We need a three-axis brushless camera gimbal for people who film with compact cameras from a hand-held handle or under a multirotor. Their footage shakes, and they swap cameras in the field with nothing but hex keys. It has to carry up to 0.3 kg on the normal 1/4-20 tripod socket (ISO 1222), with bodies up to 80 mm wide and 50 mm high, socket near the middle of the width. The frame itself should stay under 500 g. I want at least 130 degrees of pan either way, 40 of roll either way and 80 of tilt up and down, at 180 degrees a second, and it must survive a 5 g landing with the camera on. Dry weather only. It needn't hold its position when switched off.

It hangs from host plates that already exist: four M2.5 screws in two crossed pairs, 12 and 19 mm apart, with a 4.1 mm hole in the centre. The stabiliser is a separate box that we also have. It runs from a 14.8 V pack, has three three-phase outputs of 1.4 A peak on three-way servo plugs, and reads a motion sensor that must ride with the camera, over a four-wire 5 V lead. Leave the box out of your work and out of the mass.

Plan on 500 a year. We have CNC mills and lathes, printers, a small press and an assembly bench. Outside we can get castings, mouldings, extrusions, laser-cut and bent sheet, heat treatment, grinding, plating, anodising, coil winding and assembled circuit boards.

**Design reasoning**

**What the camera asks of three joints**

A 0.3 kg camera in a 5 g landing weighs 0.3 × 5 × 9.81 = 14.7 N, so I use 15 N. In flight the motors should only steer, not carry weight. Each axis therefore has to pass close to the centre of gravity of all that it turns, for any camera the owner fits.

Reaching 180°/s in 0.1 s is 31 rad/s². Yaw turns about 0.7 kg at a radius of gyration near 50 mm: 0.0018 kg m² × 31 = 0.056 N m. Roll and pitch turn less.

**Direct drive, with the motor as the joint**

A small geared motor would give the torque easily. But 0.1 mm of tooth play at 10 mm radius is 0.6° of shake, the very fault we are curing. So each axis is a direct-drive outrunner.

A motor beside a separate bearing housing would add about 18 mm to each joint and lengthen every overhang. Instead the motor's own two bearings carry the joint. All three motors are alike, 45 mm across and 28.5 mm long.

The stator is a bought 34 × 10 mm core with 12 teeth, inside 14 magnets with a 0.3 mm gap. A 3 mm tooth at 1.9 T carries 57 µWb. With 120 turns of 0.17 mm wire a tooth, 1.5 × 7 pole pairs × 4 coils × 120 × 57 µWb gives 0.29 N m/A. I take 0.22 after winding and end losses, to be measured. Then 0.43 A gives about 0.095 N m continuously, with 1.5 × 0.43² × 11 Ω = 3 W of heat. The supply's limit, about 0.7 A warm, gives 0.15 N m.

**Two sliding elbows instead of counterweights**

The chain is host, yaw motor, L-shaped link, roll motor, L-shaped link, pitch motor, tray. A fixed L would be lighter, but it suits one camera. The pitch unit and camera weigh about 0.48 kg; 25 mm out of place they leave 0.48 × 9.81 × 0.025 = 0.12 N m, above the motor's continuous torque. A counterweight at 60 mm would need 0.2 kg and break the mass limit.

So each L is a long arm with a T-rail and a short arm that slides on it. Yaw gets 22 mm of travel. Roll gets 30 mm, because the pitch motor hangs on one side. The tray slides 11 mm under its upright for pitch.

The deck lies 25.7 mm below the pitch axis, which puts the middle of a 50 mm high camera within 1 mm of it. The outer camera hole is 44.5 mm from the upright's block, against the 40 mm that an 80 mm body needs.

**The roll joint in a hard landing**

Roll is the worst joint, since the camera hangs in front of it. Camera, tray and pitch motor are 0.46 kg, or 22.6 N at 5 g, acting 72 mm from the bell-side bearing: 1.6 N m. The bearings' centres are 14 mm apart, so the far one sees 116 N and the near one 139 N; the arms and the rotor add about 5%. Catalogue static ratings for 4 × 9 × 4 bearings start near 180 N.

The 4 mm shaft sees 1600 / 6.28 = 255 MPa. It is stainless 420, hardened and ground, which yields above 1,000 MPa.

**Arms that stay light**

The arms are 18 × 9 mm in section, of 6061-T6, opened by windows. About 0.6 kg hangs from the yaw elbow with its weight under the yaw axis, some 70 mm from the short arm: 30 N × 70 mm = 2.1 N m. At the short arm's window the section modulus is about 52 mm³, so the stress is 40 MPa against a yield of 276.

Two M4 screws and a clamp plate lock each elbow. At 1 N m each they pull about 1.25 kN, and 0.15 × 2.5 kN = 375 N of friction holds a slide loaded by about 30 N.

**Making 500 a year**

- Long arms, short arms, upright and tray are milled from bar, tumbled and anodised. A T-profile could be extruded, but a year's long arms are only 115 m of it, and most of their shape would still be milled. Casting tools make little sense at 500 to 1,000 pieces.
- Motor bases and bells are turned in 6061, then milled. The base's tube and both bearing seats are cut in one chucking, to keep them in line.
- The flux ring is turned from mild steel pipe, since it has to carry the magnets' flux.
- Clamp plates are laser-cut 5052 sheet.
- The camera screw is turned in brass and chromed.

Cores, wire, magnets, bearings, clips, screws and plugs are bought. The sensor is a small assembled board with gyro and accelerometer, in a pocket under the tray that is open below for its plug.

**Leads without slip rings**

With pan limited to ±150°, a slack loop at each axis is enough. Each motor's flat three-wire lead leaves through a window in its base, where epoxy grips the sleeve and joints. In use the leads are tied to the arms' windows. The roll and pitch leads need servo extensions of 150 and 300 mm, which aren't part of the frame.

**Keeping press force out of the balls**

1. The wound core is bonded on the base's tube and the lead is potted.
2. One bearing is pushed on the shaft by its inner ring, then into the tube by its outer ring. The second goes in on both rings at once.
3. The bell, with ring and magnets bonded in, is pressed on until its land meets the inner ring, while the shaft is backed from below. Washer and E-clip close the motor.
4. Arms and upright are screwed to the motors. The tray goes on from below, with its sensor and camera screw already in.
5. The short arms slide on from the rails' ends and are clamped.

A failed motor is changed whole, by its M2.5 screws and its plug. The bell's press fit isn't meant to be undone.

**Check against the brief**

- Camera mount: met. The 1/4-20 screw stands 4.5 mm above a plain deck. A lip 6 mm behind the screw would square the camera, but any body whose socket lies more than 6 mm from its back would ride on it. So there is none, and the owner squares the camera by eye. With its weight over the screw, a 0.3 kg camera balances within the yaw and roll travel.
- Body of 80 × 50 mm: it fits beside the upright and clears the arms on each axis taken alone, if nothing on it, lens included, reaches more than 53 mm from the pitch axis. Roll and tilt near their ends together, with the tray slid right back, are to be tested.
- Under 500 g: 450 to 480 g estimated. The margin is thin, so it must be weighed.
- Pan, roll, tilt: planned at ±150°, ±45° and ±90°. There are no stops, so the stabiliser must keep these limits to spare the leads. Travel with the leads tied is to be tested.
- 180°/s: torque suffices on paper; to be tested.
- 5 g landing: the worked stresses and bearing loads hold. The bearings have the least margin, so a drop test is needed.
- Host plate: met. The yaw bell has four M2.5 threads in crossed pairs, 12 and 19 mm apart. The 4 mm shaft stands 1.5 mm proud into the 4.1 mm hole.
- Supply: met. Each motor's lead ends in a three-way servo plug. Nothing says that the box can cap the current, so the coils must. With 90 turns of 0.2 mm wire, at 6 Ω a phase, a cold motor would draw 14.8 / √3 / 6 = 1.42 A against 1.4 A, and more from a freshly charged pack. The same slots hold 120 turns of 0.17 mm, for 6 × 120/90 × (0.2/0.17)² = 11 Ω at 20 °C. In a frost of −10 °C that is 11 × 0.88 = 9.7 Ω, and a full pack drives 16.8 / √3 / 9.7 = 1.0 A. The extra turns keep the continuous torque.
- Motion sensor: met. It rides in the tray with the camera. The stabiliser's four-wire 5 V lead is 650 mm long, for a way of 520 mm with all three loops.
- Hex keys only: met. The slides take 2.5 and 2 mm keys, the camera screw just fingers.
- Dry weather: met. The aluminium is anodised and the flux rings are chromed, but the open motors won't stand rain.
- Switched off: the joints go limp, which the brief allows.
- 500 a year: the processes suit it; not costed.

**Weak spots I accept**

- The roll slide balances 0.3 kg at 25 mm in and reaches its stop at 0.25 kg. A 0.1 kg camera leaves 0.15 × 9.81 × 0.0275 = 0.04 N m on the roll motor.
- Height can't be adjusted. A centre of gravity 10 mm off leaves 0.03 N m on pitch.
- Pitch balances fully only if the camera's weight lies about 4 to 15 mm ahead of its socket. Right over the socket, 0.012 N m remains.
- With no lip on the deck, only the screw's grip keeps the camera square.

design.py (build123d, millimetres) builds the pieces and their assembly, and ends with product, the parts list, where each made piece names the folder of its shop programs. Its other words: bodies: what moves as one, the first standing still; joins: how the copies of a body hold; joints: a tree, each at 0 in the pose drawn; holds_by: the pair that keeps a setting, or hand, or load; stops: copies that meet at the end of a range; cables: drawn only; order: each copy with the way it comes from, and how far; show: about six seconds of the product at work; stands: false if it is held, hung or bolted down; mounted: what a wall, door or bench holds; yearly: how many are made in a year; spec: the ratings, loads, sizes and flows of such a product; drives: what moves each axis; tools: tool points with their payload. Part 1 of 2:

FILE: design.py
"""YUN II three-axis brushless camera gimbal: three outrunners, two L-shaped links and a camera tray."""
import math

from build123d import *


# ---------------------------------------------------------------- threads and edges
M2, M2_5, M3, M4 = 2, 2.5, 3, 4
M2_CLEAR, M2_5_CLEAR, M3_CLEAR, M4_CLEAR = 2.2, 2.7, 3.4, 4.5
MOTOR_HEAD, MOTOR_SINK = 5.6, 5.7        # head and countersink of the motor screws, ISO 10642 M2.5
CAMERA_THREAD, CAMERA_PITCH = 6.35, 1.27  # 1/4-20 UNC, the tripod thread of ISO 1222
EDGE = 0.5                               # chamfer on the frame
LEAD_IN = 0.3                            # chamfer on seats and spigots
GLUE_GAP = 0.04                          # bond line, on the diameter
PILOT_PLAY = 0.1                         # of the pilots that centre each motor on its links, on the diameter

# ---------------------------------------------------------------- motor; heights from the base's face
MOTOR_D, MOTOR_L = 45, 28.5
BASE_FACE_D, BASE_D, BASE_CONE_H, BASE_H = 27, 40.5, 5.3, 6
BASE_FLOOR, BASE_DISH_D, BASE_DISH_ANGLE = 4, 30, 30
BASE_SPOKE, BASE_WINDOW_IN_D, BASE_WINDOW_OUT_D, BASE_WINDOW_R = 7, 19, 37.5, 2.2
BASE_HOLES = (19, 25)                    # two pairs of M2.5, crosswise
HUB_D = 16                               # seat of the stator
TUBE_D, TUBE_TOP, TUBE_FLAT = 12, 20.5, 5.5  # bearing tube, with a flat that clocks the stator
TUBE_BORE = 7.8                          # shoulder between the bearings
CLIP_ROOM_D, CLIP_ROOM = 14, 2.5         # recess for washer, E-clip and the arm's pilot
BEARING_BORE, BEARING_D, BEARING_W = 4, 9, 4  # 684
BEARING_INNER_D, BEARING_PLAY = 5.6, 0.03  # balls and shields count with the outer ring
BEARING_PRESS = 0.012                    # seat 9 N7
WASHER_D, WASHER_T = 5.6, 0.5            # a shim, picked in steps of 0.05 to take up the end play
CLIP_D, CLIP_T, CLIP_GROOVE_D, CLIP_GROOVE_W = 7, 0.6, 3.2, 0.65  # DIN 6799 3.2
SHAFT_D, SHAFT_L, SHAFT_PRESS = 4, 29.7, 0.03  # length and fit
SHAFT_PROUD = 1.5                        # it stands out of the bell as the pilot for what the bell carries

STATOR_D, STATOR_Z, TEETH = 34, 9.5, 12
STACK = 10                               # twenty interlocked sheets of 0.5
YOKE_D, TOOTH_W, SHOE_AT, SLOT_MOUTH, SLOT_R = 17.6, 3, 15.8, 1.8, 0.3  # the steel
EPOXY = 0.2                              # insulation on both ends of the stack and right through its slots
COATED_TOOTH, COATED_STACK = TOOTH_W + 2 * EPOXY, STACK + 2 * EPOXY
COIL_FROM, COIL_TO = 9.2, 15.5           # along the tooth
COIL_BUILD = (0.6, 1.2)                  # depth of wire at the root and at the shoe
COIL_RIDGES, COIL_RIPPLE = 7, 0.15       # the lay of the outer turns
LINK_D, LINK_WIRE = 17.8, 1.2

POLES, AIR_GAP, MAGNET_ARC = 14, 0.3, 20
RING_BORE = 40
RING_RIBS, RING_GROOVES = (1.2, 1.6, 1.8, 2.5), (1.8, 1.8, 1.6)  # from the bell's side
RING_L = sum(RING_RIBS + RING_GROOVES)
GROOVE_DEPTH = 0.8
SLITS, SLIT_W = 6, 1.5                   # round-bottomed
SLIT_CLOCK = (21, 27, 27)                # as each ring happens to be bonded on: yaw, roll, pitch

# the bell; depths from its face
BELL_FACE_D, BELL_D = 32, MOTOR_D - 2 * GROOVE_DEPTH
BELL_LIP, BELL_SHOULDER, BELL_L = 6.2, 7.2, 9
BELL_WEB, BELL_DISH_D, BELL_MOUTH_D = 4, 31, 35
BELL_HUB_D, BELL_HUB_L, BELL_LAND = 8, MOTOR_L - TUBE_TOP, 0.5  # the land bears on the inner ring only
COMB_H, COMB_PLAY = 1, 0.6               # teeth on the spigot space the magnets; play in degrees
BELL_END = BELL_L + COMB_H
BELL_HOLES = (19, 12)                    # two pairs of M2.5, crosswise
PRONG_W, PRONG_ANGLE = 1.6, 15
WIDE_WINDOW_R, NARROW_WINDOW_R = 5.5, 3.3

# ---------------------------------------------------------------- both arms; x from the motor's axis, z from the flat face
ARM_W, ARM_H, ARM_TIP, ARM_TIP_W = 18, 9, 13.5, 7.5
CORNER_R = 2.2                           # inside corners of pockets and waists
WINDOW_FLOOR, CHANNEL_DEPTH = 2, 2.5     # window and cable channel break into each other
PILOT_D, PILOT_BORE, PILOT_H = CLIP_ROOM_D - PILOT_PLAY, 8, 1.5  # ring that enters a motor's base, clear of the E-clip

LONG_END, LONG_SHOULDER = 101.5, -3
PAD_T, PAD_END, PAD_END_W, PAD_WEB = 4, 2, 10, 2.5
STEP_AT, SCREW_NOTCH_D, SHAFT_HOLE = 11, 8.6, SHAFT_D + PILOT_PLAY
WAIST, WAIST_W, WAIST_WEB = (14.5, 23.5, 32.5), 9.5, 1.5
TAPER = (45, 52)
FLANGE_T, RAIL_W, RAIL_NECK, RAIL_HEAD = 4, 11, 9, 1.5
UNDERCUT_FROM, UNDERCUT_D = 55, 10
LONG_WINDOW = [(25.5, 3.6), (33, 7.5), (42, 7.5), (47.5, 4.2)]
LONG_CHANNEL_FROM, LONG_CHANNEL_W = 17.5, 6
RECESS, RECESS_W = (57, 92), 9           # centres of its round ends
SLOT, SLOT_W = (54, 94), 6
ROLL_EXTRA = 8                           # the roll slide runs this much further in, to balance the pitch motor
ROLL_RECESS, ROLL_SLOT = (RECESS[0] - ROLL_EXTRA, RECESS[1]), (49, SLOT[1])
END_HOLE_AT, END_HOLE_DEPTH = 97.5, 4

SHORT_REACH, SHORT_T, SHORT_SHOULDER = 53, 2.5, -9  # reach: from the axis to the rail's top
SHORT_RIB = [(-ARM_TIP, 2), (11, 2), (21.5, 9), (33.5, 9), (43, 5), (51.5, 9)]
SHORT_NOSE, SHORT_EDGE_END = 4.5, (47, 50)  # where the flat face's chamfer runs out
SHORT_WINDOW = [(17, 3.5), (22.5, 7.5), (33, 7.5), (39.5, 4)]
SHORT_CHANNEL, SHORT_CHANNEL_W = (19, 41), 5
FOOT_DROP, FOOT_T, FOOT_FRONT_W, FOOT_BEVEL = 6.5, 5, 10, 4.5
SLIDE_PLAY = 0.1
FOOT_END = SHORT_REACH + ARM_H - FLANGE_T - 2 * SLIDE_PLAY
FOOT_MOUTH_W = 16                        # the T-slot flares, to lead the rail in and to ride up the long arm's taper
FOOT_SCREWS, FOOT_TAP_DEPTH = (-2.5, 5.5), 10.5  # heights of the two M4
BASE_CLOCK = 38                          # the base's holes lie between the rib and the edge

CLAMP_L, CLAMP_W, CLAMP_T, CLAMP_R = 17, 8.7, CHANNEL_DEPTH, 1
CLAMP_PITCH, CLAMP_AT = FOOT_SCREWS[1] - FOOT_SCREWS[0], sum(FOOT_SCREWS) / 2

# ---------------------------------------------------------------- upright; y up from the pitch axis, z from the bell
UPRIGHT_W, UPRIGHT_TOP, UPRIGHT_TOP_W, UPRIGHT_SHOULDER = 25, 10, 7, 3.5
UPRIGHT_T, BOSS_T, BOSS_SIDE, BOSS_TIP = 2, 3, -4.5, -11
BLOCK_T, BLOCK_EAVES, BLOCK_RIDGE, GUSSET_W = 8.5, -21.5, -14.5, 3
GUSSET_TOE = -10
TRAY_SCREW_PITCH = 14
SHAFT_SEAT = 1.8                         # depth of the blind hole for the shaft's end

# ---------------------------------------------------------------- tray; x from the bell's face, z from the deck
DECK_DROP, DECK_T, TRAY_T = 25.7, 1.5, 9
TRAY_HEEL, TRAY_TIP, TRAY_BACK, TRAY_FRONT, TRAY_WING = 3.5, -65, 12, -8.5, -24
WING_CORNER, TIP_BEVEL = -9.5, (3.8, 5.2)  # bevels at the front and at the back
GROOVE_H = 1
RELIEF_W, RELIEF_H = 9.5, 0.8            # across the underside, below the groove
KEEL_Y, KEEL_W, KEEL_STEP = 4, 10, -12
CAMERA_HOLES = (-53, -44.5)
COLLAR_SEAT, COLLAR_ROOM_D, COLLAR_GAP_W = 6.5, 8.4, 4.6  # counterbores for the camera screw's collar, to this depth under the deck
TRAY_TRAVEL, TRAY_RECESS_W, TRAY_RECESS = 11, 6.2, 5.5  # slot and recess for the screws' heads
SENSOR_X, SENSOR_PITCH = -23, 10
SENSOR_FLOOR, SENSOR_WALL, SENSOR_END = 3.2, 1, (-27, -10)  # pocket for the sensor, open below for its plug
HEEL_HOLE_AT = (-4, -6.2)                # M2.5 for the clip of the sensor's lead
BOARD_T, BOARD_GAP = 1, 0.2

KNOB_D, KNOB_T, KNOB_NECK_D, KNOB_NECK, KNOB_THREAD = 19, 3.2, 4.5, 12.5, 4.2
KNOB_BEVEL = 0.7
KNOB_PROUD, KNOB_TIP_LEAD = 4.5, 0.8     # the tip above the deck when tight, to ISO 1222, and its chamfer
COLLAR_D, COLLAR_T = 8.2, 2

# ---------------------------------------------------------------- leads
WIRE_D = 1.3
PLUG_L, PLUG_W, PLUG_T, PLUG_PITCH, PLUG_BORE = 14, 8, 2.6, 2.54, 5  # three-way servo plug
PLUG_SEAM = 4.5
SLEEVE_L, SLEEVE_WALL = 3, 0.3
SLEEVE_AT, SLEEVE_SLOPE, SLEEVE_CLOCK = (15, 5), 45, 45  # radius and height in a window of the base
POTTING_ARC, POTTING_SIZE, POTTING_TOP = 26, 2.5, 7.2  # epoxy that fixes the solder joints to the base's rim

# ---------------------------------------------------------------- pose
SLIDE_AT = 82                            # both short arms, along their long arms
YAW_SLIDE = (-20, 2)
ROLL_SLIDE = (YAW_SLIDE[0] - ROLL_EXTRA, YAW_SLIDE[1])
YAW_POSE, ROLL_POSE, PITCH_POSE = 70, -121, 9
ROLL_LEVEL, PITCH_LEVEL = -90, 90        # the working pose
KNOB_DROP = DECK_DROP + KNOB_T + KNOB_NECK + KNOB_THREAD - KNOB_PROUD
ROLL_FACE_Z = (ARM_H + SHORT_REACH + KNOB_DROP * math.cos(math.radians(PITCH_POSE))
               + (KNOB_D / 2 - LEAD_IN - KEEL_Y) * math.sin(math.radians(PITCH_POSE)))


# ================================================================ outlines
def both_sides(half):
    """The corners of an outline that is symmetric about X."""
    return [(x, -y) for x, y in half] + half[::-1]


def flat(corners, radius=0, rounded=None):
    """A face through these corners; those in `rounded`, or all, get the radius."""
    with BuildSketch(mode=Mode.PRIVATE) as face:
        area = sum(a[0] * b[1] - a[1] * b[0] for a, b in zip(corners, corners[1:] + corners[:1]))
        Polygon(*(corners if area > 0 else corners[::-1]), align=None)
        if radius:
            fillet([v for v in face.vertices() if rounded is None or any(math.dist((v.X, v.Y), c) < 0.01 for c in rounded)], radius)
    return face.sketch


def at_height(sketch, z):
    return Pos(0, 0, z) * sketch


def crosswise(pairs):
    """One pair of holes along X, the other along Y."""
    return [(pairs[0] / 2, 0), (-pairs[0] / 2, 0), (0, pairs[1] / 2), (0, -pairs[1] / 2)]


def polar(radius, angle):
    return radius * math.cos(math.radians(angle)), radius * math.sin(math.radians(angle))


def turned(profile):
    """The section (radius, height) of a piece that is revolved about Z."""
    return Plane.XZ * flat(profile)


def edges_at(part, z):
    return [e for e in part.edges() if abs(e.bounding_box().min.Z - z) < 1e-4 and abs(e.bounding_box().max.Z - z) < 1e-4]


UP = (Align.CENTER, Align.CENTER, Align.MIN)
DOWN = (Align.CENTER, Align.CENTER, Align.MAX)
FLIP = Rot(180, 0, 0)


# ================================================================ motor
def base_window():
    with BuildSketch(mode=Mode.PRIVATE) as window:
        Circle(BASE_WINDOW_OUT_D / 2)
        Circle(BASE_WINDOW_IN_D / 2, mode=Mode.SUBTRACT)
        with Locations((BASE_SPOKE / 2, BASE_SPOKE / 2)):
            Rectangle(BASE_D, BASE_D, align=Align.MIN, mode=Mode.INTERSECT)
        fillet(window.vertices(), BASE_WINDOW_R)
    return window.sketch


def make_motor_base():
    tube_r, seat_r = (TUBE_D - GLUE_GAP) / 2, (BEARING_D - BEARING_PRESS) / 2
    dish_rim = BASE_DISH_D / 2 + (BASE_H - BASE_FLOOR) / math.tan(math.radians(BASE_DISH_ANGLE))
    with BuildPart() as base:
        revolve(turned([
            (CLIP_ROOM_D / 2 + LEAD_IN, 0), (BASE_FACE_D / 2, 0), (BASE_D / 2, BASE_CONE_H), (BASE_D / 2, BASE_H),
            (dish_rim, BASE_H), (BASE_DISH_D / 2, BASE_FLOOR), (HUB_D / 2, BASE_FLOOR), (HUB_D / 2, STATOR_Z),
            (tube_r, STATOR_Z), (tube_r, TUBE_TOP - LEAD_IN), (tube_r - LEAD_IN, TUBE_TOP),
            (seat_r + LEAD_IN, TUBE_TOP), (seat_r, TUBE_TOP - LEAD_IN), (seat_r, TUBE_TOP - BEARING_W),
            (TUBE_BORE / 2, TUBE_TOP - BEARING_W), (TUBE_BORE / 2, CLIP_ROOM + BEARING_W), (seat_r, CLIP_ROOM + BEARING_W),
            (seat_r, CLIP_ROOM + LEAD_IN), (seat_r + LEAD_IN, CLIP_ROOM), (CLIP_ROOM_D / 2, CLIP_ROOM), (CLIP_ROOM_D / 2, LEAD_IN)]), Axis.Z)
        with Locations((TUBE_FLAT - GLUE_GAP / 2, 0, STATOR_Z)):
            Box(TUBE_D, TUBE_D, TUBE_TOP, align=(Align.MIN, Align.CENTER, Align.MIN), mode=Mode.SUBTRACT)
        with BuildSketch():
            with PolarLocations(0, 4):
                add(base_window())
            with Locations(*crosswise(BASE_HOLES)):
                Circle(M2_5 / 2)
        extrude(amount=BASE_H, mode=Mode.SUBTRACT)
    return base.part


def bell_window(half_angle, radius):
    """The gap between two prongs: open outward, round toward the hub."""
    apex = PRONG_W / 2 / math.sin(math.radians(half_angle))
    x, y = polar(MOTOR_D * 0.6, half_angle)
    return flat([(apex, 0), (apex + x, -y), (apex + x, y)], radius, [(apex, 0)])


def bell_windows():
    with BuildSketch(mode=Mode.PRIVATE) as windows:
        with PolarLocations(0, 4):
            add(bell_window(PRONG_ANGLE, NARROW_WINDOW_R))
        with PolarLocations(0, 4, start_angle=45):
            add(bell_window(45 - PRONG_ANGLE, WIDE_WINDOW_R))
    return windows.sketch


def magnet_seat():
    """The gap between two teeth of the bell's comb, about X."""
    half = (MAGNET_ARC + COMB_PLAY) / 2
    return flat(both_sides([polar(BELL_DISH_D / 2, half), polar(MOTOR_D / 2, half)]))


def make_bell():
    bore_r, spigot_r = (SHAFT_D - SHAFT_PRESS) / 2, (RING_BORE - GLUE_GAP) / 2
    with BuildPart() as bell:
        revolve(turned([
            (bore_r, 0), (BELL_FACE_D / 2, 0), (BELL_D / 2, BELL_LIP), (BELL_D / 2, BELL_SHOULDER),
            (spigot_r, BELL_SHOULDER), (spigot_r, BELL_END - LEAD_IN), (spigot_r - LEAD_IN, BELL_END),
            (BELL_MOUTH_D / 2, BELL_END), (BELL_MOUTH_D / 2, BELL_WEB + (BELL_MOUTH_D - BELL_DISH_D) / 2), (BELL_DISH_D / 2, BELL_WEB),
            (BELL_HUB_D / 2, BELL_WEB), (BELL_HUB_D / 2, BELL_HUB_L - BELL_LAND), (BEARING_INNER_D / 2, BELL_HUB_L - BELL_LAND),
            (BEARING_INNER_D / 2, BELL_HUB_L), (bore_r + LEAD_IN, BELL_HUB_L), (bore_r, BELL_HUB_L - LEAD_IN)]), Axis.Z)
        extrude(bell_windows(), amount=BELL_LIP, dir=(0, 0, 1), mode=Mode.SUBTRACT)
        with BuildSketch(Plane.XY.offset(BELL_L)):
            with PolarLocations(0, POLES):
                add(magnet_seat())
        extrude(amount=COMB_H, mode=Mode.SUBTRACT)
        with Locations(*crosswise(BELL_HOLES)):
            Cylinder(M2_5 / 2, BELL_WEB, align=UP, mode=Mode.SUBTRACT)
    return bell.part


def ring_grooves():
    """Where each groove of the rim begins, and its width."""
    return [(sum(RING_RIBS[:k + 1] + RING_GROOVES[:k]), width) for k, width in enumerate(RING_GROOVES)]


def make_flux_ring():
    with BuildPart() as ring:
        Cylinder(MOTOR_D / 2, RING_L, align=UP)
        Cylinder(RING_BORE / 2, RING_L, align=UP, mode=Mode.SUBTRACT)
        chamfer(ring.edges().filter_by(GeomType.CIRCLE).sort_by(SortBy.RADIUS)[:2], LEAD_IN)
        for z, width in ring_grooves():
            with BuildSketch(Plane.XY.offset(z)):
                Circle(MOTOR_D / 2)
                Circle(MOTOR_D / 2 - GROOVE_DEPTH, mode=Mode.SUBTRACT)
            extrude(amount=width, mode=Mode.SUBTRACT)
        with PolarLocations(MOTOR_D / 2, SLITS, start_angle=180 / SLITS):
            Cylinder(SLIT_W / 2, RING_L, align=UP, mode=Mode.SUBTRACT)
    return ring.part


GROOVE_AT = SHAFT_PROUD + MOTOR_L - CLIP_ROOM + WASHER_T  # the clip's groove, from the shaft's outer end


def make_shaft():
    with BuildPart() as shaft:
        Cylinder(SHAFT_D / 2, SHAFT_L, align=UP)
        chamfer(shaft.edges().filter_by(GeomType.CIRCLE), LEAD_IN)
        with BuildSketch(Plane.XY.offset(GROOVE_AT)):
            Circle(SHAFT_D / 2)
            Circle(CLIP_GROOVE_D / 2, mode=Mode.SUBTRACT)
        extrude(amount=CLIP_GROOVE_W, mode=Mode.SUBTRACT)
    return shaft.part


def stator_slot():
    """A coated slot about X, between two teeth; its mouth runs out past the rim."""
    half, shoe_at, mouth = 180 / TEETH, SHOE_AT - EPOXY, SLOT_MOUTH / 2 - EPOXY
    root = math.sqrt((YOKE_D + 2 * EPOXY) ** 2 - COATED_TOOTH ** 2) / 2
    shoe = shoe_at * math.tan(math.radians(half)) - mouth / math.cos(math.radians(half))
    flank = [Vector(corner).rotate(Axis.Z, -half) for corner in ((root, COATED_TOOTH / 2), (shoe_at, COATED_TOOTH / 2), (shoe_at, shoe))]
    return flat(both_sides([(v.X, -v.Y) for v in flank] + [(STATOR_D / 2 + 2 * SLOT_R, mouth)]), SLOT_R)


def stator_bore():
    with BuildSketch(mode=Mode.PRIVATE) as bore:
        Circle(TUBE_D / 2)
        with Locations((TUBE_FLAT, 0)):
            Rectangle(TUBE_D, TUBE_D, align=(Align.MIN, Align.CENTER), mode=Mode.SUBTRACT)
    return bore.sketch


def make_stator_core():
    """The stack with its epoxy, about its middle. Rim, bore and a land at each end are bare."""
    with BuildPart() as core:
        with BuildSketch():
            Circle(STATOR_D / 2)
            add(stator_bore(), mode=Mode.SUBTRACT)
            with PolarLocations(0, TEETH, start_angle=180 / TEETH):
                add(stator_slot(), mode=Mode.SUBTRACT)
        extrude(amount=COATED_STACK / 2, both=True)
        with Locations([(0, 0, side * COATED_STACK / 2) for side in (1, -1)]):
            Cylinder(HUB_D / 2 + EPOXY, 2 * EPOXY, mode=Mode.SUBTRACT)
    return core.part


def make_winding():
    """Twelve coils of 120 turns in star, about the middle of the stack. They lie on the epoxy, nowhere on steel."""
    with BuildPart(mode=Mode.PRIVATE) as coil:
        for k in range(2 * COIL_RIDGES + 1):
            along = k / (2 * COIL_RIDGES)
            build = COIL_BUILD[0] + along * (COIL_BUILD[1] - COIL_BUILD[0]) - COIL_RIPPLE * (k % 2 == 0)
            with BuildSketch(Plane.YZ.offset(COIL_FROM + along * (COIL_TO - COIL_FROM))):
                RectangleRounded(COATED_TOOTH + 2 * build, COATED_STACK + 3 * build, 1.4 * build)
        loft(ruled=True)
        Box(STATOR_D, COATED_TOOTH, COATED_STACK, mode=Mode.SUBTRACT)
    with BuildPart() as winding:
        with BuildSketch(Plane.XZ):
            with Locations([(LINK_D / 2, side * (COATED_STACK + LINK_WIRE) / 2) for side in (1, -1)]):
                RectangleRounded(LINK_WIRE, LINK_WIRE - 0.2, 0.3)
        revolve(axis=Axis.Z)
        with PolarLocations(0, TEETH):
            add(coil.part)
    return winding.part


def make_magnet():
    with BuildPart() as magnet:
        with BuildSketch(Plane.XZ.rotated((0, 0, -MAGNET_ARC / 2))):
            with Locations((STATOR_D / 2 + AIR_GAP, 0)):
                Rectangle((RING_BORE - GLUE_GAP - STATOR_D) / 2 - AIR_GAP, STACK, align=Align.MIN)
        revolve(axis=Axis.Z, revolution_arc=MAGNET_ARC)
    return magnet.part


def plain_ring(bore, outside, width, edge=0):
    with BuildPart() as ring:
        Cylinder(outside / 2, width, align=UP)
        if edge:
            chamfer(ring.edges().filter_by(GeomType.CIRCLE), edge)
        Hole(bore / 2)
    return ring.part


def make_bearing_inner():
    return plain_ring(BEARING_BORE, BEARING_INNER_D, BEARING_W)


def make_bearing_outer():
    return plain_ring(BEARING_INNER_D + BEARING_PLAY, BEARING_D, BEARING_W, LEAD_IN)


def make_thrust_washer():
    return plain_ring(SHAFT_D + 0.05, WASHER_D, WASHER_T)


def make_e_clip():
    with BuildPart() as clip:
        with BuildSketch():
            Circle(CLIP_D / 2)
            Circle(CLIP_GROOVE_D / 2, mode=Mode.SUBTRACT)
            add(flat(both_sides([(0, 1.35), (1.2, 1.35), (CLIP_D / 2, 2.4)])), mode=Mode.SUBTRACT)
        extrude(amount=CLIP_T)
    return clip.part


# ================================================================ arms
def pilot():
    """The ring under an arm's flat face that centres a motor's base."""
    outer, inner = PILOT_D / 2, PILOT_BORE / 2
    with BuildPart(mode=Mode.PRIVATE) as ring:
        revolve(turned([(inner, 0), (outer, 0), (outer, LEAD_IN - PILOT_H), (outer - LEAD_IN, -PILOT_H), (inner, -PILOT_H)]), Axis.Z)
    return ring.part


def long_arm_outline():
    return flat(both_sides([(-ARM_TIP, ARM_TIP_W / 2), (LONG_SHOULDER, ARM_W / 2), (LONG_END, ARM_W / 2)]))


def long_arm_rib():
    """What stands to the full height: waist, window frame and rail."""
    half = [(STEP_AT, ARM_W / 2), (WAIST[0], ARM_W / 2), (WAIST[1], WAIST_W / 2), (WAIST[2], ARM_W / 2),
            (TAPER[0], ARM_W / 2), (TAPER[1], RAIL_W / 2), (LONG_END, RAIL_W / 2)]
    with BuildSketch(mode=Mode.PRIVATE) as rib:
        add(flat(both_sides(half), CORNER_R, both_sides([half[2], half[5]])))
        with Locations((BELL_HOLES[0] / 2, 0)):
            Circle(SCREW_NOTCH_D / 2, mode=Mode.SUBTRACT)
    return rib.sketch


def long_arm_channel(recess):
    """The cable channel, and the recess in which the clamp plate slides."""
    with BuildSketch(mode=Mode.PRIVATE) as channel:
        for (start, end), width in (((LONG_CHANNEL_FROM, recess[0]), LONG_CHANNEL_W), (recess, RECESS_W)):
            with Locations(((start + end) / 2, 0)):
                SlotCenterToCenter(end - start, width)
    return channel.sketch


def long_arm_window():
    return flat(both_sides(LONG_WINDOW), CORNER_R)


def long_arm_slot(slot):
    return flat(both_sides([(x, SLOT_W / 2) for x in slot]), CORNER_R)


def long_arm(recess, slot, on_base):
    """On a base it has a pilot; on a bell the shaft's end enters its hole."""
    with BuildPart(mode=Mode.PRIVATE) as plate:
        extrude(long_arm_outline(), amount=FLANGE_T)
        extrude(long_arm_channel(recess), amount=CHANNEL_DEPTH, mode=Mode.SUBTRACT)
        chamfer(edges_at(plate, 0), EDGE)
    with BuildPart(mode=Mode.PRIVATE) as rib:
        extrude(at_height(long_arm_rib(), FLANGE_T), amount=ARM_H - FLANGE_T)
        for opening in (long_arm_window(), long_arm_slot(slot)):
            extrude(opening, amount=ARM_H, mode=Mode.SUBTRACT)
        chamfer(edges_at(rib, ARM_H), EDGE)
    with BuildPart() as arm:
        add([plate.part, rib.part])
        # the waist, and the reliefs beside the motor pad
        with BuildSketch(Plane.XY.offset(WAIST_WEB)):
            add(flat(both_sides([(WAIST[0], ARM_W / 2), (WAIST[2], ARM_W / 2)])))
            add(long_arm_rib(), mode=Mode.SUBTRACT)
        extrude(amount=ARM_H, mode=Mode.SUBTRACT)
        for side in (1, -1):
            corner = (STEP_AT, side * PAD_END_W / 2)
            relief = flat([(PAD_END, side * ARM_W / 2), corner, (STEP_AT, side * ARM_W / 2)], CORNER_R, [corner])
            extrude(at_height(relief, PAD_WEB), amount=ARM_H, mode=Mode.SUBTRACT)
        extrude(at_height(long_arm_window(), WINDOW_FLOOR), amount=FLANGE_T, mode=Mode.SUBTRACT)
        extrude(long_arm_slot(slot), amount=FLANGE_T, mode=Mode.SUBTRACT)
        # undercuts that make the rail a T
        with BuildSketch(Plane.XY.offset(FLANGE_T)):
            with Locations([(LONG_END, side * (RAIL_NECK + UNDERCUT_D) / 2) for side in (1, -1)]):
                SlotCenterToCenter(2 * (LONG_END - UNDERCUT_FROM), UNDERCUT_D)
        extrude(amount=ARM_H - RAIL_HEAD - FLANGE_T, mode=Mode.SUBTRACT)
        with Locations(FLIP):
            CounterSinkHole(SHAFT_HOLE / 2, SHAFT_HOLE / 2 + LEAD_IN, PAD_T, counter_sink_angle=90)
        if on_base:
            add(pilot())
        with Locations([(x, y, PAD_T) for x, y in crosswise(BELL_HOLES)]):
            CounterSinkHole(M2_5_CLEAR / 2, MOTOR_SINK / 2, PAD_T + PILOT_H, counter_sink_angle=90)
        with Locations((END_HOLE_AT, 0, ARM_H)):
            Cylinder(M3_CLEAR / 2, END_HOLE_DEPTH, align=DOWN, mode=Mode.SUBTRACT)
    return arm.part


def make_long_arm():
    return long_arm(RECESS, SLOT, on_base=True)


def make_roll_long_arm():
    return long_arm(ROLL_RECESS, ROLL_SLOT, on_base=False)


SHORT_HOLES = [polar(side * BASE_HOLES[0] / 2, BASE_CLOCK) for side in (1, -1)]


def short_arm_outline():
    return flat(both_sides([(-ARM_TIP, ARM_TIP_W / 2), (SHORT_SHOULDER, ARM_W / 2), (FOOT_END, ARM_W / 2)]))


def short_arm_edge():
    """What the flat face's chamfer follows: the outline, which it leaves short of the foot."""
    start, end = SHORT_EDGE_END
    clear = ARM_W / 2 + 2 * EDGE
    return flat(both_sides([(-ARM_TIP, ARM_TIP_W / 2), (SHORT_SHOULDER, ARM_W / 2), (start, ARM_W / 2), (2 * end - start, clear), (FOOT_END + 2 * EDGE, clear)]))


def short_arm_rib():
    return flat(both_sides(SHORT_RIB + [(FOOT_END, ARM_W / 2)]), CORNER_R, both_sides([SHORT_RIB[1], SHORT_RIB[4]]))


def short_arm_window():
    return flat(both_sides(SHORT_WINDOW), CORNER_R)


def short_arm_foot():
    front = SHORT_REACH - FOOT_T
    return flat(both_sides([(front, FOOT_FRONT_W / 2), (front + FOOT_BEVEL, ARM_W / 2), (FOOT_END, ARM_W / 2)]))


def short_arm_channel():
    with BuildSketch(mode=Mode.PRIVATE) as channel:
        with Locations((sum(SHORT_CHANNEL) / 2, 0)):
            SlotCenterToCenter(SHORT_CHANNEL[1] - SHORT_CHANNEL[0], SHORT_CHANNEL_W)
    return channel.sketch


def foot_flare():
    """Height and half width of the flare at the mouth and where it meets the neck. Its slope is the long arm's taper."""
    slope, neck = (ARM_W - RAIL_W) / 2 / (TAPER[1] - TAPER[0]), RAIL_NECK / 2 + SLIDE_PLAY
    return [(-FOOT_DROP, FOOT_MOUTH_W / 2), ((FOOT_MOUTH_W / 2 - neck) / slope - FOOT_DROP, neck)]


def make_short_arm():
    window = short_arm_window()
    with BuildPart(mode=Mode.PRIVATE) as plate:
        extrude(short_arm_edge(), amount=SHORT_T)
        chamfer(edges_at(plate, 0), EDGE)
        extrude(short_arm_outline(), amount=SHORT_T, mode=Mode.INTERSECT)
    with BuildPart(mode=Mode.PRIVATE) as rib:
        extrude(at_height(short_arm_rib(), SHORT_T), amount=ARM_H - SHORT_T)
        extrude(window, amount=ARM_H, mode=Mode.SUBTRACT)
        chamfer(edges_at(rib, ARM_H), EDGE)
        nose = flat([(-ARM_TIP, ARM_H - SHORT_NOSE), (SHORT_NOSE - ARM_TIP, ARM_H), (-ARM_TIP, ARM_H)])
        extrude(Plane.XZ * nose, amount=ARM_W, both=True, mode=Mode.SUBTRACT)
    with BuildPart(mode=Mode.PRIVATE) as foot:
        extrude(short_arm_foot(), amount=-FOOT_DROP)
        chamfer(edges_at(foot, -FOOT_DROP), EDGE)
    with BuildPart() as arm:
        add([plate.part, rib.part, foot.part, pilot()])
        extrude(at_height(window, WINDOW_FLOOR), amount=SHORT_T, mode=Mode.SUBTRACT)
        extrude(short_arm_channel(), amount=CHANNEL_DEPTH, mode=Mode.SUBTRACT)
        # T-slot for the long arm's rail
        head, neck, under = RAIL_W / 2 + SLIDE_PLAY, RAIL_NECK / 2 + SLIDE_PLAY, SHORT_REACH + RAIL_HEAD + SLIDE_PLAY
        extrude(flat(both_sides([(SHORT_REACH, head), (under, head), (under, neck), (FOOT_END, neck)])), amount=ARM_H, both=True, mode=Mode.SUBTRACT)
        extrude(Plane.ZY.offset(-SHORT_REACH) * flat(both_sides(foot_flare())), amount=SHORT_REACH - FOOT_END, mode=Mode.SUBTRACT)
        with Locations([Plane.YZ.offset(SHORT_REACH).location * Pos(0, z) for z in FOOT_SCREWS]):
            Cylinder(M4 / 2, FOOT_TAP_DEPTH, align=DOWN, mode=Mode.SUBTRACT)
        with Locations([(x, y, SHORT_T) for x, y in SHORT_HOLES]):
            CounterSinkHole(M2_5_CLEAR / 2, MOTOR_SINK / 2, SHORT_T, counter_sink_angle=90)
    return arm.part


def make_clamp_plate():
    with BuildPart() as plate:
        with BuildSketch():
            RectangleRounded(CLAMP_L, CLAMP_W, CLAMP_R)
            with GridLocations(CLAMP_PITCH, 0, 2, 1):
                Circle(M4_CLEAR / 2, mode=Mode.SUBTRACT)
        extrude(amount=CLAMP_T)
    return plate.part


# ================================================================ camera tray
UPRIGHT_FOOT = -DECK_DROP - GROOVE_H
UPRIGHT_HEAD = [(UPRIGHT_TOP, UPRIGHT_TOP_W / 2), (UPRIGHT_SHOULDER, UPRIGHT_W / 2)]
TRAY_SCREW_Z = (UPRIGHT_T + BLOCK_T) / 2 - 0.5  # from the bell's face


def upright_face(half, radius=0, rounded=()):
    """A face that is symmetric about Y, from the (height, half width) of its corners."""
    swap = lambda corners: [(x, y) for y, x in both_sides(list(corners))]
    return flat(swap(half), radius, swap(rounded))


def upright_outline():
    return upright_face(UPRIGHT_HEAD + [(UPRIGHT_FOOT, UPRIGHT_W / 2)])


def upright_block():
    ridge = (BLOCK_RIDGE, GUSSET_W / 2)
    return upright_face([(GUSSET_TOE, GUSSET_W / 2), ridge, (BLOCK_EAVES, UPRIGHT_W / 2), (UPRIGHT_FOOT, UPRIGHT_W / 2)], CORNER_R, [ridge])


def upright_boss():
    neck = (BOSS_TIP, GUSSET_W / 2)
    return upright_face(UPRIGHT_HEAD + [(BOSS_SIDE, UPRIGHT_W / 2), neck, (BLOCK_RIDGE, GUSSET_W / 2)], CORNER_R, [neck])


def make_upright():
    with BuildPart(mode=Mode.PRIVATE) as block:
        extrude(upright_block(), amount=BLOCK_T)
        chamfer(edges_at(block, BLOCK_T), EDGE)
        slope = flat([(GUSSET_TOE, BOSS_T), (GUSSET_TOE, BLOCK_T), (GUSSET_TOE - BLOCK_T + BOSS_T, BLOCK_T)])
        extrude(Plane.YZ * slope, amount=UPRIGHT_W, both=True, mode=Mode.SUBTRACT)
    with BuildPart(mode=Mode.PRIVATE) as boss:
        extrude(upright_boss(), amount=BOSS_T)
        chamfer([e for e in edges_at(boss, BOSS_T) if e.center().Y > BOSS_SIDE], EDGE)
    with BuildPart() as upright:
        extrude(upright_outline(), amount=UPRIGHT_T)
        add([boss.part, block.part])
        chamfer(edges_at(upright, 0), EDGE)
        Cylinder(SHAFT_HOLE / 2, SHAFT_SEAT, align=UP, mode=Mode.SUBTRACT)
        Cone(SHAFT_HOLE / 2 + LEAD_IN, SHAFT_HOLE / 2, LEAD_IN, align=UP, mode=Mode.SUBTRACT)
        with Locations([(x, y, BOSS_T) for x, y in crosswise(BELL_HOLES)]):
            CounterSinkHole(M2_5_CLEAR / 2, MOTOR_SINK / 2, BOSS_T, counter_sink_angle=90)
        with BuildSketch(Plane.XZ.offset(-UPRIGHT_FOOT)):
            with Locations([(side * TRAY_SCREW_PITCH / 2, TRAY_SCREW_Z) for side in (1, -1)]):
                Circle(M3 / 2)
        extrude(amount=UPRIGHT_FOOT - BLOCK_RIDGE, mode=Mode.SUBTRACT)
    return upright.part


WING_LINE = WING_CORNER + TRAY_WING      # x + y along the wing's slanted edge
TRAY_SLOT = (-TRAY_SCREW_PITCH / 2 - TRAY_TRAVEL, TRAY_SCREW_PITCH / 2)  # centres of its ends
SENSOR_HOLES = [(SENSOR_X, side * SENSOR_PITCH / 2) for side in (1, -1)]


def tray_outline():
    front, back = TIP_BEVEL
    root = (WING_LINE - TRAY_FRONT, TRAY_FRONT)
    return flat([(TRAY_HEEL, TRAY_WING), (TRAY_HEEL, TRAY_BACK), (TRAY_TIP + back, TRAY_BACK), (TRAY_TIP, TRAY_BACK - back),
                 (TRAY_TIP, TRAY_FRONT + front), (TRAY_TIP + front, TRAY_FRONT), root, (WING_CORNER, TRAY_WING)], CORNER_R, [root])


def tray_keel():
    """The full thickness: the heel, and the rib that runs out to the camera screw."""
    front, back = KEEL_Y - KEEL_W / 2, KEEL_Y + KEEL_W / 2
    inside = [(KEEL_STEP, back), (WING_LINE - front, front)]
    with BuildSketch(mode=Mode.PRIVATE) as keel:
        add(flat([(TRAY_HEEL, TRAY_WING), (TRAY_HEEL, TRAY_BACK), (KEEL_STEP, TRAY_BACK), inside[0], (CAMERA_HOLES[0], back),
                  (CAMERA_HOLES[0], front), inside[1], (WING_CORNER, TRAY_WING)], CORNER_R, inside))
        with Locations((CAMERA_HOLES[0], KEEL_Y)):
            Circle(KEEL_W / 2)
    return keel.sketch


def sensor_outline(gap=0):
    """The pocket under the tray, or with a gap the board that lies in it."""
    back, slant = KEEL_Y + KEEL_W / 2 - SENSOR_WALL - gap, WING_LINE + (SENSOR_WALL + gap) * math.sqrt(2)
    start, end = SENSOR_END[0] + gap, SENSOR_END[1] - gap
    return flat([(start, back), (start, slant - start), (end, slant - end), (end, back)], CORNER_R - gap)


def tray_slot(width):
    with BuildSketch(mode=Mode.PRIVATE) as slot:
        with Locations((-TRAY_SCREW_Z, sum(TRAY_SLOT) / 2)):
            SlotCenterToCenter(TRAY_SLOT[1] - TRAY_SLOT[0], width, rotation=90)
    return slot.sketch


def collar_room():
    """A counterbore under each hole. They all but touch, so the web between them is cut away."""
    with BuildSketch(mode=Mode.PRIVATE) as room:
        with Locations([(x, KEEL_Y) for x in CAMERA_HOLES]):
            Circle(COLLAR_ROOM_D / 2)
        with Locations((sum(CAMERA_HOLES) / 2, KEEL_Y)):
            Rectangle(CAMERA_HOLES[1] - CAMERA_HOLES[0], COLLAR_GAP_W)
    return room.sketch


HEEL_WALL = TRAY_HEEL + TRAY_SCREW_Z - TRAY_RECESS_W / 2


def make_tray():
    with BuildPart(mode=Mode.PRIVATE) as keel:
        extrude(at_height(tray_keel(), -DECK_T), amount=DECK_T - TRAY_T)
        chamfer(edges_at(keel, -TRAY_T), EDGE)
    with BuildPart() as tray:
        extrude(tray_outline(), amount=-DECK_T)
        chamfer(edges_at(tray, 0), EDGE)
        add(keel.part)
        # groove and slot in which the upright slides to balance the pitch axis
        with Locations((-BLOCK_T / 2, 0, -GROOVE_H)):
            Box(BLOCK_T + 2 * SLIDE_PLAY, -4 * TRAY_WING, TRAY_T, align=UP, mode=Mode.SUBTRACT)
        extrude(tray_slot(M3_CLEAR), amount=-TRAY_T, mode=Mode.SUBTRACT)
        extrude(at_height(tray_slot(TRAY_RECESS_W), -TRAY_T), amount=TRAY_RECESS, mode=Mode.SUBTRACT)
        with Locations((-BLOCK_T / 2, 0, -TRAY_T)):
            Box(RELIEF_W, -4 * TRAY_WING, RELIEF_H, align=UP, mode=Mode.SUBTRACT)
        with Locations(Plane.YZ.offset(TRAY_HEEL).location * Pos(*HEEL_HOLE_AT)):
            Cylinder(M2_5 / 2, HEEL_WALL, align=DOWN, mode=Mode.SUBTRACT)
        # seat of the sensor
        extrude(at_height(sensor_outline(), -TRAY_T), amount=TRAY_T - SENSOR_FLOOR, mode=Mode.SUBTRACT)
        with Locations(SENSOR_HOLES):
            Hole(M2 / 2)
        with Locations([(x, KEEL_Y) for x in CAMERA_HOLES]):
            Hole(CAMERA_THREAD / 2)
        extrude(at_height(collar_room(), -TRAY_T), amount=TRAY_T - COLLAR_SEAT, mode=Mode.SUBTRACT)
    return tray.part


def make_camera_screw():
    """Captive: its thread runs right through the tray's, and then draws the camera down against the collar."""
    neck_top, lead = KNOB_T + KNOB_NECK, KNOB_TIP_LEAD
    tip = neck_top + KNOB_THREAD
    collar = tip - KNOB_PROUD - COLLAR_SEAT
    with BuildPart() as screw:
        revolve(turned([
            (0, 0), (KNOB_D / 2 - LEAD_IN, 0), (KNOB_D / 2, LEAD_IN), (KNOB_D / 2, KNOB_T - KNOB_BEVEL), (KNOB_D / 2 - KNOB_BEVEL, KNOB_T),
            (KNOB_NECK_D / 2, KNOB_T), (KNOB_NECK_D / 2, collar - COLLAR_T), (COLLAR_D / 2, collar - COLLAR_T), (COLLAR_D / 2, collar),
            (KNOB_NECK_D / 2, collar), (KNOB_NECK_D / 2, neck_top), (CAMERA_THREAD / 2, neck_top),
            (CAMERA_THREAD / 2, tip - lead), (CAMERA_THREAD / 2 - lead, tip), (0, tip)]), Axis.Z)
    return screw.part


def make_sensor_board():
    """Gyro and accelerometer; its parts and its socket face down from the tray"""
    with BuildPart() as board:
        with BuildSketch():
            add(mirror(sensor_outline(BOARD_GAP), Plane.XZ, mode=Mode.PRIVATE))
            with Locations(SENSOR_HOLES):
                Circle(M2_CLEAR / 2, mode=Mode.SUBTRACT)
        extrude(amount=BOARD_T, dir=(0, 0, 1))
    return board.part


# ================================================================ screws, plugs and sleeves
def socket_screw(head, d, length, key, depth):
    """head: its section from the shank outward and back to the top face."""
    tip, top = 0.1 * d, head[-1][1]
    with BuildPart() as screw:
        revolve(turned([(0, -length), (d / 2 - tip, -length), (d / 2, tip - length), *head, (0, top)]), Axis.Z)
        with BuildSketch(Plane.XY.offset(top)):
            RegularPolygon(key / 2, 6, major_radius=False)
        extrude(amount=-depth, mode=Mode.SUBTRACT)
    return screw.part


def make_motor_screw():
    return socket_screw([(M2_5 / 2, (M2_5 - MOTOR_HEAD) / 2), (MOTOR_HEAD / 2, 0)], M2_5, 8, 1.5, 1.1)


def make_cap_screw(d, length, head_d, key):
    return socket_screw([(d / 2, 0), (head_d / 2, 0), (head_d / 2, 0.9 * d), (head_d / 2 - 0.1 * d, d)], d, length, key, 0.55 * d)


def make_button_screw(d, length, key):
    head_r, head_h, rim, top_r, tip = 0.95 * d, 0.55 * d, 0.085 * d, 0.4 * d, 0.1 * d  # ISO 7380
    with BuildPart() as screw:
        with BuildSketch(Plane.XZ):
            with BuildLine():
                Polyline((top_r, head_h), (0, head_h), (0, -length), (d / 2 - tip, -length), (d / 2, tip - length), (d / 2, 0), (head_r, 0), (head_r, rim))
                RadiusArc((head_r, rim), (top_r, head_h), -1.1 * d)
            make_face()
        revolve(axis=Axis.Z)
        with BuildSketch(Plane.XY.offset(head_h)):
            RegularPolygon(key / 2, 6, major_radius=False)
        extrude(amount=-0.35 * d, mode=Mode.SUBTRACT)
    return screw.part


def make_plug():
    """The wires come in at x = 0; two bevelled edges key it."""
    with BuildPart() as plug:
        Box(PLUG_L, PLUG_W, PLUG_T, align=(Align.MIN, Align.CENTER, Align.CENTER))
        chamfer(plug.edges().filter_by(Axis.X).group_by(Axis.Z)[0], 0.6)
        with BuildSketch(Plane.YZ):
            with GridLocations(PLUG_PITCH, 0, 3, 1):
                Rectangle(1.8, 1.8)
        extrude(amount=PLUG_BORE, mode=Mode.SUBTRACT)
        with BuildSketch(Plane.YZ.offset(PLUG_L)):
            with GridLocations(PLUG_PITCH, 0, 3, 1):
                Rectangle(1, 1)
        extrude(amount=-3, mode=Mode.SUBTRACT)
        # windows for the contacts' latches
        with BuildSketch(Plane.XY.offset(PLUG_T / 2)):
            with Locations((0.7 * PLUG_L, 0)), GridLocations(0, PLUG_PITCH, 1, 3):
                Rectangle(2.2, 1.5)
        extrude(amount=-0.7, mode=Mode.SUBTRACT)
        with Locations([(PLUG_SEAM, 0, side * PLUG_T / 2) for side in (1, -1)]):
            Box(0.4, PLUG_W, 0.3, mode=Mode.SUBTRACT)
    return plug.part


def lead_section(wall=0):
    """Across a flat lead that runs along X, with this much round it."""
    with BuildSketch(mode=Mode.PRIVATE) as across:
        SlotOverall(3 * WIRE_D + 2 * wall, WIRE_D + 2 * wall)
    return Plane.YZ * across.sketch


def make_sleeve():
    with BuildPart() as sleeve:
        extrude(lead_section(SLEEVE_WALL), amount=SLEEVE_L / 2, both=True)
        extrude(lead_section(), amount=SLEEVE_L / 2, both=True, mode=Mode.SUBTRACT)
    return sleeve.part


SLEEVE_PLACE = Pos(SLEEVE_AT[0], 0, SLEEVE_AT[1]) * Rot(0, SLEEVE_SLOPE, 0)


def make_potting():
    """The lead's strain relief: it buries sleeve and solder joints, and grips 29 mm2 of the base's rim, good for 50 N"""
    (r, z), size, rim = SLEEVE_AT, POTTING_SIZE, BASE_WINDOW_OUT_D / 2
    rim_foot = BASE_CONE_H * (BASE_WINDOW_OUT_D - BASE_FACE_D) / (BASE_D - BASE_FACE_D)
    with BuildPart() as potting:
        revolve(Rot(0, 0, -POTTING_ARC / 2) * turned([
            (r - size, z), (r, z - size), (rim, rim_foot), (rim, BASE_H), (BASE_D / 2, BASE_H), (rim, POTTING_TOP),
            (r - size + POTTING_TOP - z, POTTING_TOP)]), Axis.Z, POTTING_ARC)
        extrude(SLEEVE_PLACE * lead_section(SLEEVE_WALL), amount=SLEEVE_L / 2, both=True, mode=Mode.SUBTRACT)
        extrude(SLEEVE_PLACE * lead_section(), amount=2 * SLEEVE_L, both=True, mode=Mode.SUBTRACT)
    return potting.part


# ================================================================ where everything lies
ELBOW = Plane((SLIDE_AT, 0, ARM_H + SHORT_REACH), (0, 0, -1), (1, 0, 0)).location  # a short arm on its long arm
UNDER_SHORT_ARM = Rot(0, 0, BASE_CLOCK) * FLIP

roll_bell = Pos(0, 0, ROLL_FACE_Z)
yaw_short = roll_bell * Pos(0, 0, MOTOR_L) * Rot(0, 0, ROLL_POSE)
yaw_long = yaw_short * ELBOW.inverse()
roll_long = roll_bell * FLIP
roll_short = roll_long * ELBOW
yaw_base, roll_base, pitch_base = yaw_long * FLIP, yaw_short * UNDER_SHORT_ARM, roll_short * UNDER_SHORT_ARM
yaw_bell = yaw_base * Pos(0, 0, MOTOR_L) * FLIP * Rot(0, 0, YAW_POSE)
cradle = roll_bell * Pos(SLIDE_AT - MOTOR_L, 0, -ARM_H - SHORT_REACH) * Rot(PITCH_POSE, 0, 0)
pitch_bell = cradle * Plane.YZ.location
upright_at = cradle * Plane((0, 0, 0), (0, -1, 0), (-1, 0, 0)).location
tray_at = cradle * Pos(0, 0, -DECK_DROP)
board_at = tray_at * Pos(0, 0, -SENSOR_FLOOR) * FLIP
knob_at = cradle * Pos(CAMERA_HOLES[0], KEEL_Y, -KNOB_DROP)
bases, bells = (yaw_base, roll_base, pitch_base), (yaw_bell, roll_bell, pitch_bell)
shafts = [bell * Pos(0, 0, -SHAFT_PROUD) for bell in bells]
windows = [base * Rot(0, 0, SLEEVE_CLOCK) for base in bases]
clamps = [arm * Pos(SLIDE_AT + CLAMP_AT, 0, CLAMP_T) * FLIP for arm in (yaw_long, roll_long)]
BEARING_Z = (CLIP_ROOM, TUBE_TOP - BEARING_W)
SINK = (MOTOR_HEAD - MOTOR_SINK) / 2     # countersunk heads lie this far below the face

# Each lead leaves a window of its base and is wound loosely round the nearest arm, as shipped: x, y, z, twist.
YAW_LEAD = [(17.5, 13.5, -0.5, 190), (24, 12, -5, 180),
            (30.5, 8.5, -10.5, 180), (37, 1, -11.5, 180), (40, -8, -11, 180), (41, -13, -5.5, 180), (40, -11.5, 0.5, 180),
            (37.7, -6, 2, 180), (32.5, 2.4, 1.8, 180), (26.5, 11, 2, 170), (21.5, 18.5, -1.5, 120), (21.5, 21, -9, 60), (22, 13, -15.5, 10),
            (21, 0, -14, 0), (19.5, -10, -11.5, 0), (21.5, -15.5, -6, 0), (27, -17, 0, 0), (33.4, -13.5, 3.7, 0), (37, -7, 5, 0),
            (38, 1.4, 4.5, 0), (35, 10.5, 1, 0), (29.5, 16, -4, 0), (23, 16, -9, 0), (16, 11.5, -12, 25), (8, 3, -11.5, 10),
            (3, -2.5, -11, -10), (0, -5.3, -10.7, -25)]

ROLL_LEAD = [(23, -4, -2, 0), (30, -9, -2, 0), (36, -13, 4, 0),
             (40, -10, 14, 0), (42, -1, 18, 0), (38, 6.5, 17, 0), (33.7, 11.5, 11.8, 0), (30, 12.5, 4.2, 0), (30, 10, -2, 0),
             (33, 3, -4.5, 0), (34.5, -7, -5.5, 0), (32, -15, 1, 0), (28.5, -13, 9, 0), (25, -7, 13.8, 0), (23, 0, 15.6, 0),
             (23, 8, 13.5, 0), (22.5, 12.5, 6.3, 0), (26, 13, -2, 0), (31, 8, -7, 0), (31, -1, -8, 0), (26, -10, -5, 0),
             (16, -15.5, 0.5, 0), (6, -15.5, 7, -10), (-2, -12.6, 10.8, -25), (-5.6, -10.8, 11.2, -35)]
PITCH_LEAD = [(23, -4.5, -2, 180), (28, -10.5, -1, 180),
              (32, -13, 7, 180), (36, -9.5, 19, 180), (38.4, 0, 25.5, 180), (39, 9, 21.5, 180), (38, 12, 10.6, 180),
              (36.3, 13, 0.5, 180), (33.5, 15, -6.5, 180), (27.4, 19, -10.5, 180), (18.4, 23, -9.7, 180), (5.6, 25, -6.9, 180),
              (-6.6, 19, -2.5, 180), (-16.6, 7.5, 1, 180), (-17.5, -3, 2.5, 180), (-11, -14, 3, 180), (0, -24, 0, 180),
              (10, -28, -3.8, 180), (17.5, -26, -6.2, 195), (20.5, -23.5, -6.4, 205)]
LEAD_START = (-3.8, 0, 3.3)              # straight through the sleeve: at the coils, in its middle, outside the potting
PLUG_TURN = (180, 0, 0)


def ribbon(rows, arm_middle, place, window):
    """A plane at each point of a flat lead: X along it, Y across its three wires. It lies flat on the arm, but for its twist."""
    start = [window * SLEEVE_PLACE * Pos(along) * Rot(180 * round(rows[0][3] / 180), 0, 0) for along in LEAD_START]
    yield from start
    points, planes = [(place.inverse() * start[-1]).position, *(Vector(row[:3]) for row in rows)], []
    for k, (point, row) in enumerate(zip(points[1:], rows)):
        ahead = sum(((b - a).normalized() for a, b in zip(points[k:k + 2], points[k + 1:k + 3])), Vector()).normalized()
        outward = Vector(0, point.Y, point.Z - arm_middle)
        if planes and abs(outward.normalized().dot(ahead)) > 0.7:
            outward = planes[-1]
        planes.append(outward - ahead * outward.dot(ahead))
        yield place * Plane(point, ahead, planes[-1]).location * Rot(row[3], 0, 0)


leads = [list(ribbon(*lead, window)) for lead, window in zip(
    [(YAW_LEAD, -ARM_H / 2, yaw_base), (ROLL_LEAD, ARM_H / 2, yaw_short), (PITCH_LEAD, ARM_H / 2, roll_short)], windows)]

if __name__ == "__main__":
    motor_base, bell, flux_ring, shaft = make_motor_base(), make_bell(), make_flux_ring(), make_shaft()
    stator_core, winding, magnet = make_stator_core(), make_winding(), make_magnet()
    inner, outer, washer, e_clip = make_bearing_inner(), make_bearing_outer(), make_thrust_washer(), make_e_clip()
    short_arm, clamp_plate = make_short_arm(), make_clamp_plate()
    motor_screw, button_screw = make_motor_screw(), make_button_screw(M4, 16, 2.5)
    tray_screw, board_screw = make_button_screw(M3, 8, 2), make_cap_screw(M2, 4, 3.8, 1.5)
    plug, sleeve, potting = make_plug(), make_sleeve(), make_potting()
    assembly = Compound(children=[
        *[at * motor_base for at in bases],  # Motor base
        *[at * Pos(0, 0, STATOR_Z + STACK / 2) * stator_core for at in bases],  # Stator core
        *[at * Pos(0, 0, STATOR_Z + STACK / 2) * winding for at in bases],  # Winding
        *[at * Pos(0, 0, z) * outer for at in bases for z in BEARING_Z],  # Bearing outer ring
        *[at * Pos(0, 0, z) * inner for at in bases for z in BEARING_Z],  # Bearing inner ring
        *[at * bell for at in bells],  # Bell
        *[at * Pos(0, 0, BELL_SHOULDER) * Rot(0, 0, clock - 180 / SLITS) * flux_ring for at, clock in zip(bells, SLIT_CLOCK)],  # Flux ring
        *[at * Pos(0, 0, BELL_L) * Rot(0, 0, k * 360 / POLES) * magnet for at in bells for k in range(POLES)],  # Magnet
        *[at * shaft for at in shafts],  # Shaft
        *[at * Pos(0, 0, GROOVE_AT - WASHER_T) * washer for at in shafts],  # Thrust washer
        *[at * Pos(0, 0, GROOVE_AT) * e_clip for at in shafts],  # E-clip
        yaw_long * make_long_arm(),  # Long arm-1
        roll_long * make_roll_long_arm(),  # Roll long arm-1
        *[at * short_arm for at in (yaw_short, roll_short)],  # Short arm
        *[at * clamp_plate for at in clamps],  # Clamp plate
        *[at * Pos(side * CLAMP_PITCH / 2, 0, CLAMP_T) * button_screw for at in clamps for side in (1, -1)],  # Slide screw
        *[yaw_long * Pos(x, y, PAD_T + SINK) * motor_screw for x, y in crosswise(BELL_HOLES)[:2]],  # Motor screw
        *[roll_long * Pos(x, y, PAD_T + SINK) * motor_screw for x, y in crosswise(BELL_HOLES)],  # Motor screw
        *[at * Pos(x, y, SHORT_T + SINK) * motor_screw for at in (yaw_short, roll_short) for x, y in SHORT_HOLES],  # Motor screw
        *[upright_at * Pos(x, y, BOSS_T + SINK) * motor_screw for x, y in crosswise(BELL_HOLES)],  # Motor screw
        upright_at * make_upright(),  # Upright-1
        tray_at * make_tray(),  # Tray-1
        *[tray_at * Pos(-TRAY_SCREW_Z, side * TRAY_SCREW_PITCH / 2, TRAY_RECESS - TRAY_T) * FLIP * tray_screw for side in (1, -1)],  # Tray screw
        knob_at * make_camera_screw(),  # Camera screw-1
        board_at * make_sensor_board(),  # Sensor board-1
        *[board_at * Pos(x, y, BOARD_T) * board_screw for x, y in SENSOR_HOLES],  # Board screw
        *[lead[1] * sleeve for lead in leads],  # Sleeve
        *[at * potting for at in windows],  # Potting
        *[lead[-1] * Rot(turn, 0, 0) * plug for lead, turn in zip(leads, PLUG_TURN)],  # Plug
    ])


# ================================================================ the product
def point(place, x=0, y=0, z=0):
    return [round(v, 3) for v in (place * Pos(x, y, z)).position]


def way(place, x=0, y=0, z=0):
    return [round(v, 5) for v in (place * Pos(x, y, z)).position - place.position]


def copies(name, *numbers):
    return [f"{name}-{n}" for n in numbers]


def of_motor(name, motor, each=1):
    """The copies of a piece in motor 0 (yaw), 1 (roll) or 2 (pitch)."""
    return copies(name, *range(motor * each + 1, (motor + 1) * each + 1))


def stator(motor):
    return [*(c for name in ("Motor base", "Stator core", "Winding", "Sleeve", "Potting", "Plug") for c in of_motor(name, motor)), *of_motor("Bearing outer ring", motor, 2)]


def rotor(motor):
    return [*(c for name in ("Bell", "Flux ring", "Shaft", "Thrust washer", "E-clip") for c in of_motor(name, motor)),
            *of_motor("Magnet", motor, POLES), *of_motor("Bearing inner ring", motor, 2)]


def motor_joins(motor):
    base, core, bell, ring, shaft, potting = (f"{name}-{motor + 1}" for name in ("Motor base", "Stator core", "Bell", "Flux ring", "Shaft", "Potting"))
    return [[shaft, bell, "press"], [ring, bell, "glue"], [f"E-clip-{motor + 1}", shaft, "snap"],
            [f"Winding-{motor + 1}", core, "tie"], [core, base, "glue"], [potting, base, "glue"], [f"Sleeve-{motor + 1}", potting, "glue"],
            *([magnet, ring, "glue"] for magnet in of_motor("Magnet", motor, POLES)),
            *([outer, base, "press"] for outer in of_motor("Bearing outer ring", motor, 2)),
            # a light push fit: the balls, the bell's land and the shim keep the inner rings in place
            *([inner, shaft, "press"] for inner in of_motor("Bearing inner ring", motor, 2))]


def put(names, place=None, direction=(0, 0, 1), travel=30):
    step = {"put": [names] if isinstance(names, str) else names}
    return step if place is None else {**step, "from": way(place, *direction), "travel": travel}


def motor_steps(motor, name):
    """Each fit is pressed against an anvil of its own, so that no force goes through the balls."""
    base, bell, n = bases[motor], bells[motor], motor + 1
    clip_bearing, bell_bearing = map(list, zip(of_motor("Bearing outer ring", motor, 2), of_motor("Bearing inner ring", motor, 2)))
    return [
        {"group": f"{name} rotor", "steps": [put(f"Bell-{n}"), put(f"Flux ring-{n}", bell), put(of_motor("Magnet", motor, POLES), bell)]},
        {"group": f"{name} stator", "steps": [put(f"Stator core-{n}"), {"put": [f"Winding-{n}"], "in_place": "wound"}]},
        # the bearing goes on by its inner ring, to a depth stop, while the shaft stands on the anvil
        {"group": f"{name} spindle", "steps": [put(f"Shaft-{n}"), put(bell_bearing, base, travel=15)]},
        {"group": f"{name} motor", "steps": [
            put(f"Motor base-{n}"), put(f"@{name} stator", base, travel=15),
            put(f"Sleeve-{n}", leads[motor][1], (1, 0, 0), 15), {"put": [f"Potting-{n}"], "in_place": "poured"},
            # a sleeve presses on the outer ring, while the base lies on its face
            put(f"@{name} spindle", base),
            # pressed on both rings at once, while a stepped anvil backs the tube's end and the shaft's
            put(clip_bearing, base, (0, 0, -1), 10),
            # the bell goes on until its land meets the inner ring, while a peg in the base's recess backs the shaft
            put(f"@{name} rotor", base), put(f"Thrust washer-{n}", bell, travel=6),
            {"put": [f"E-clip-{n}"], "path": [way(bell, -3.3), way(bell, z=6)]}]}]


def wires(lead, body):
    """Three phases side by side; they spread to the plug's pitch at its mouth."""
    for side, colour in ((1, "black"), (0, "#d8222c"), (-1, "white")):
        through = [[body, point(at, y=side * WIRE_D), way(at, 1)] for at in lead[:-1]]
        through += [[body, point(lead[-1], x, side * PLUG_PITCH), way(lead[-1], 1)] for x in (1, PLUG_BORE)]
        yield {"d": WIRE_D, "finish": f"{colour} plastic", "through": through}


def tapped(d, pitch, start, end):
    return {"male": False, "d": d, "pitch": pitch, "from": list(start), "to": list(end)}


ALLOY, BLACK = "aluminium 6061-T6", "black anodised"
AXES = ("yaw", "roll", "pitch")
YAW_SWING, ROLL_SWING, PITCH_SWING = 150, 45, 90
ROLL_TO_LEVEL, PITCH_TO_LEVEL = ROLL_POSE - ROLL_LEVEL, PITCH_LEVEL - PITCH_POSE
TRAY_RANGE = (round((M3 - M3_CLEAR) / 2, 1), round(TRAY_TRAVEL + (M3_CLEAR - M3) / 2, 1))
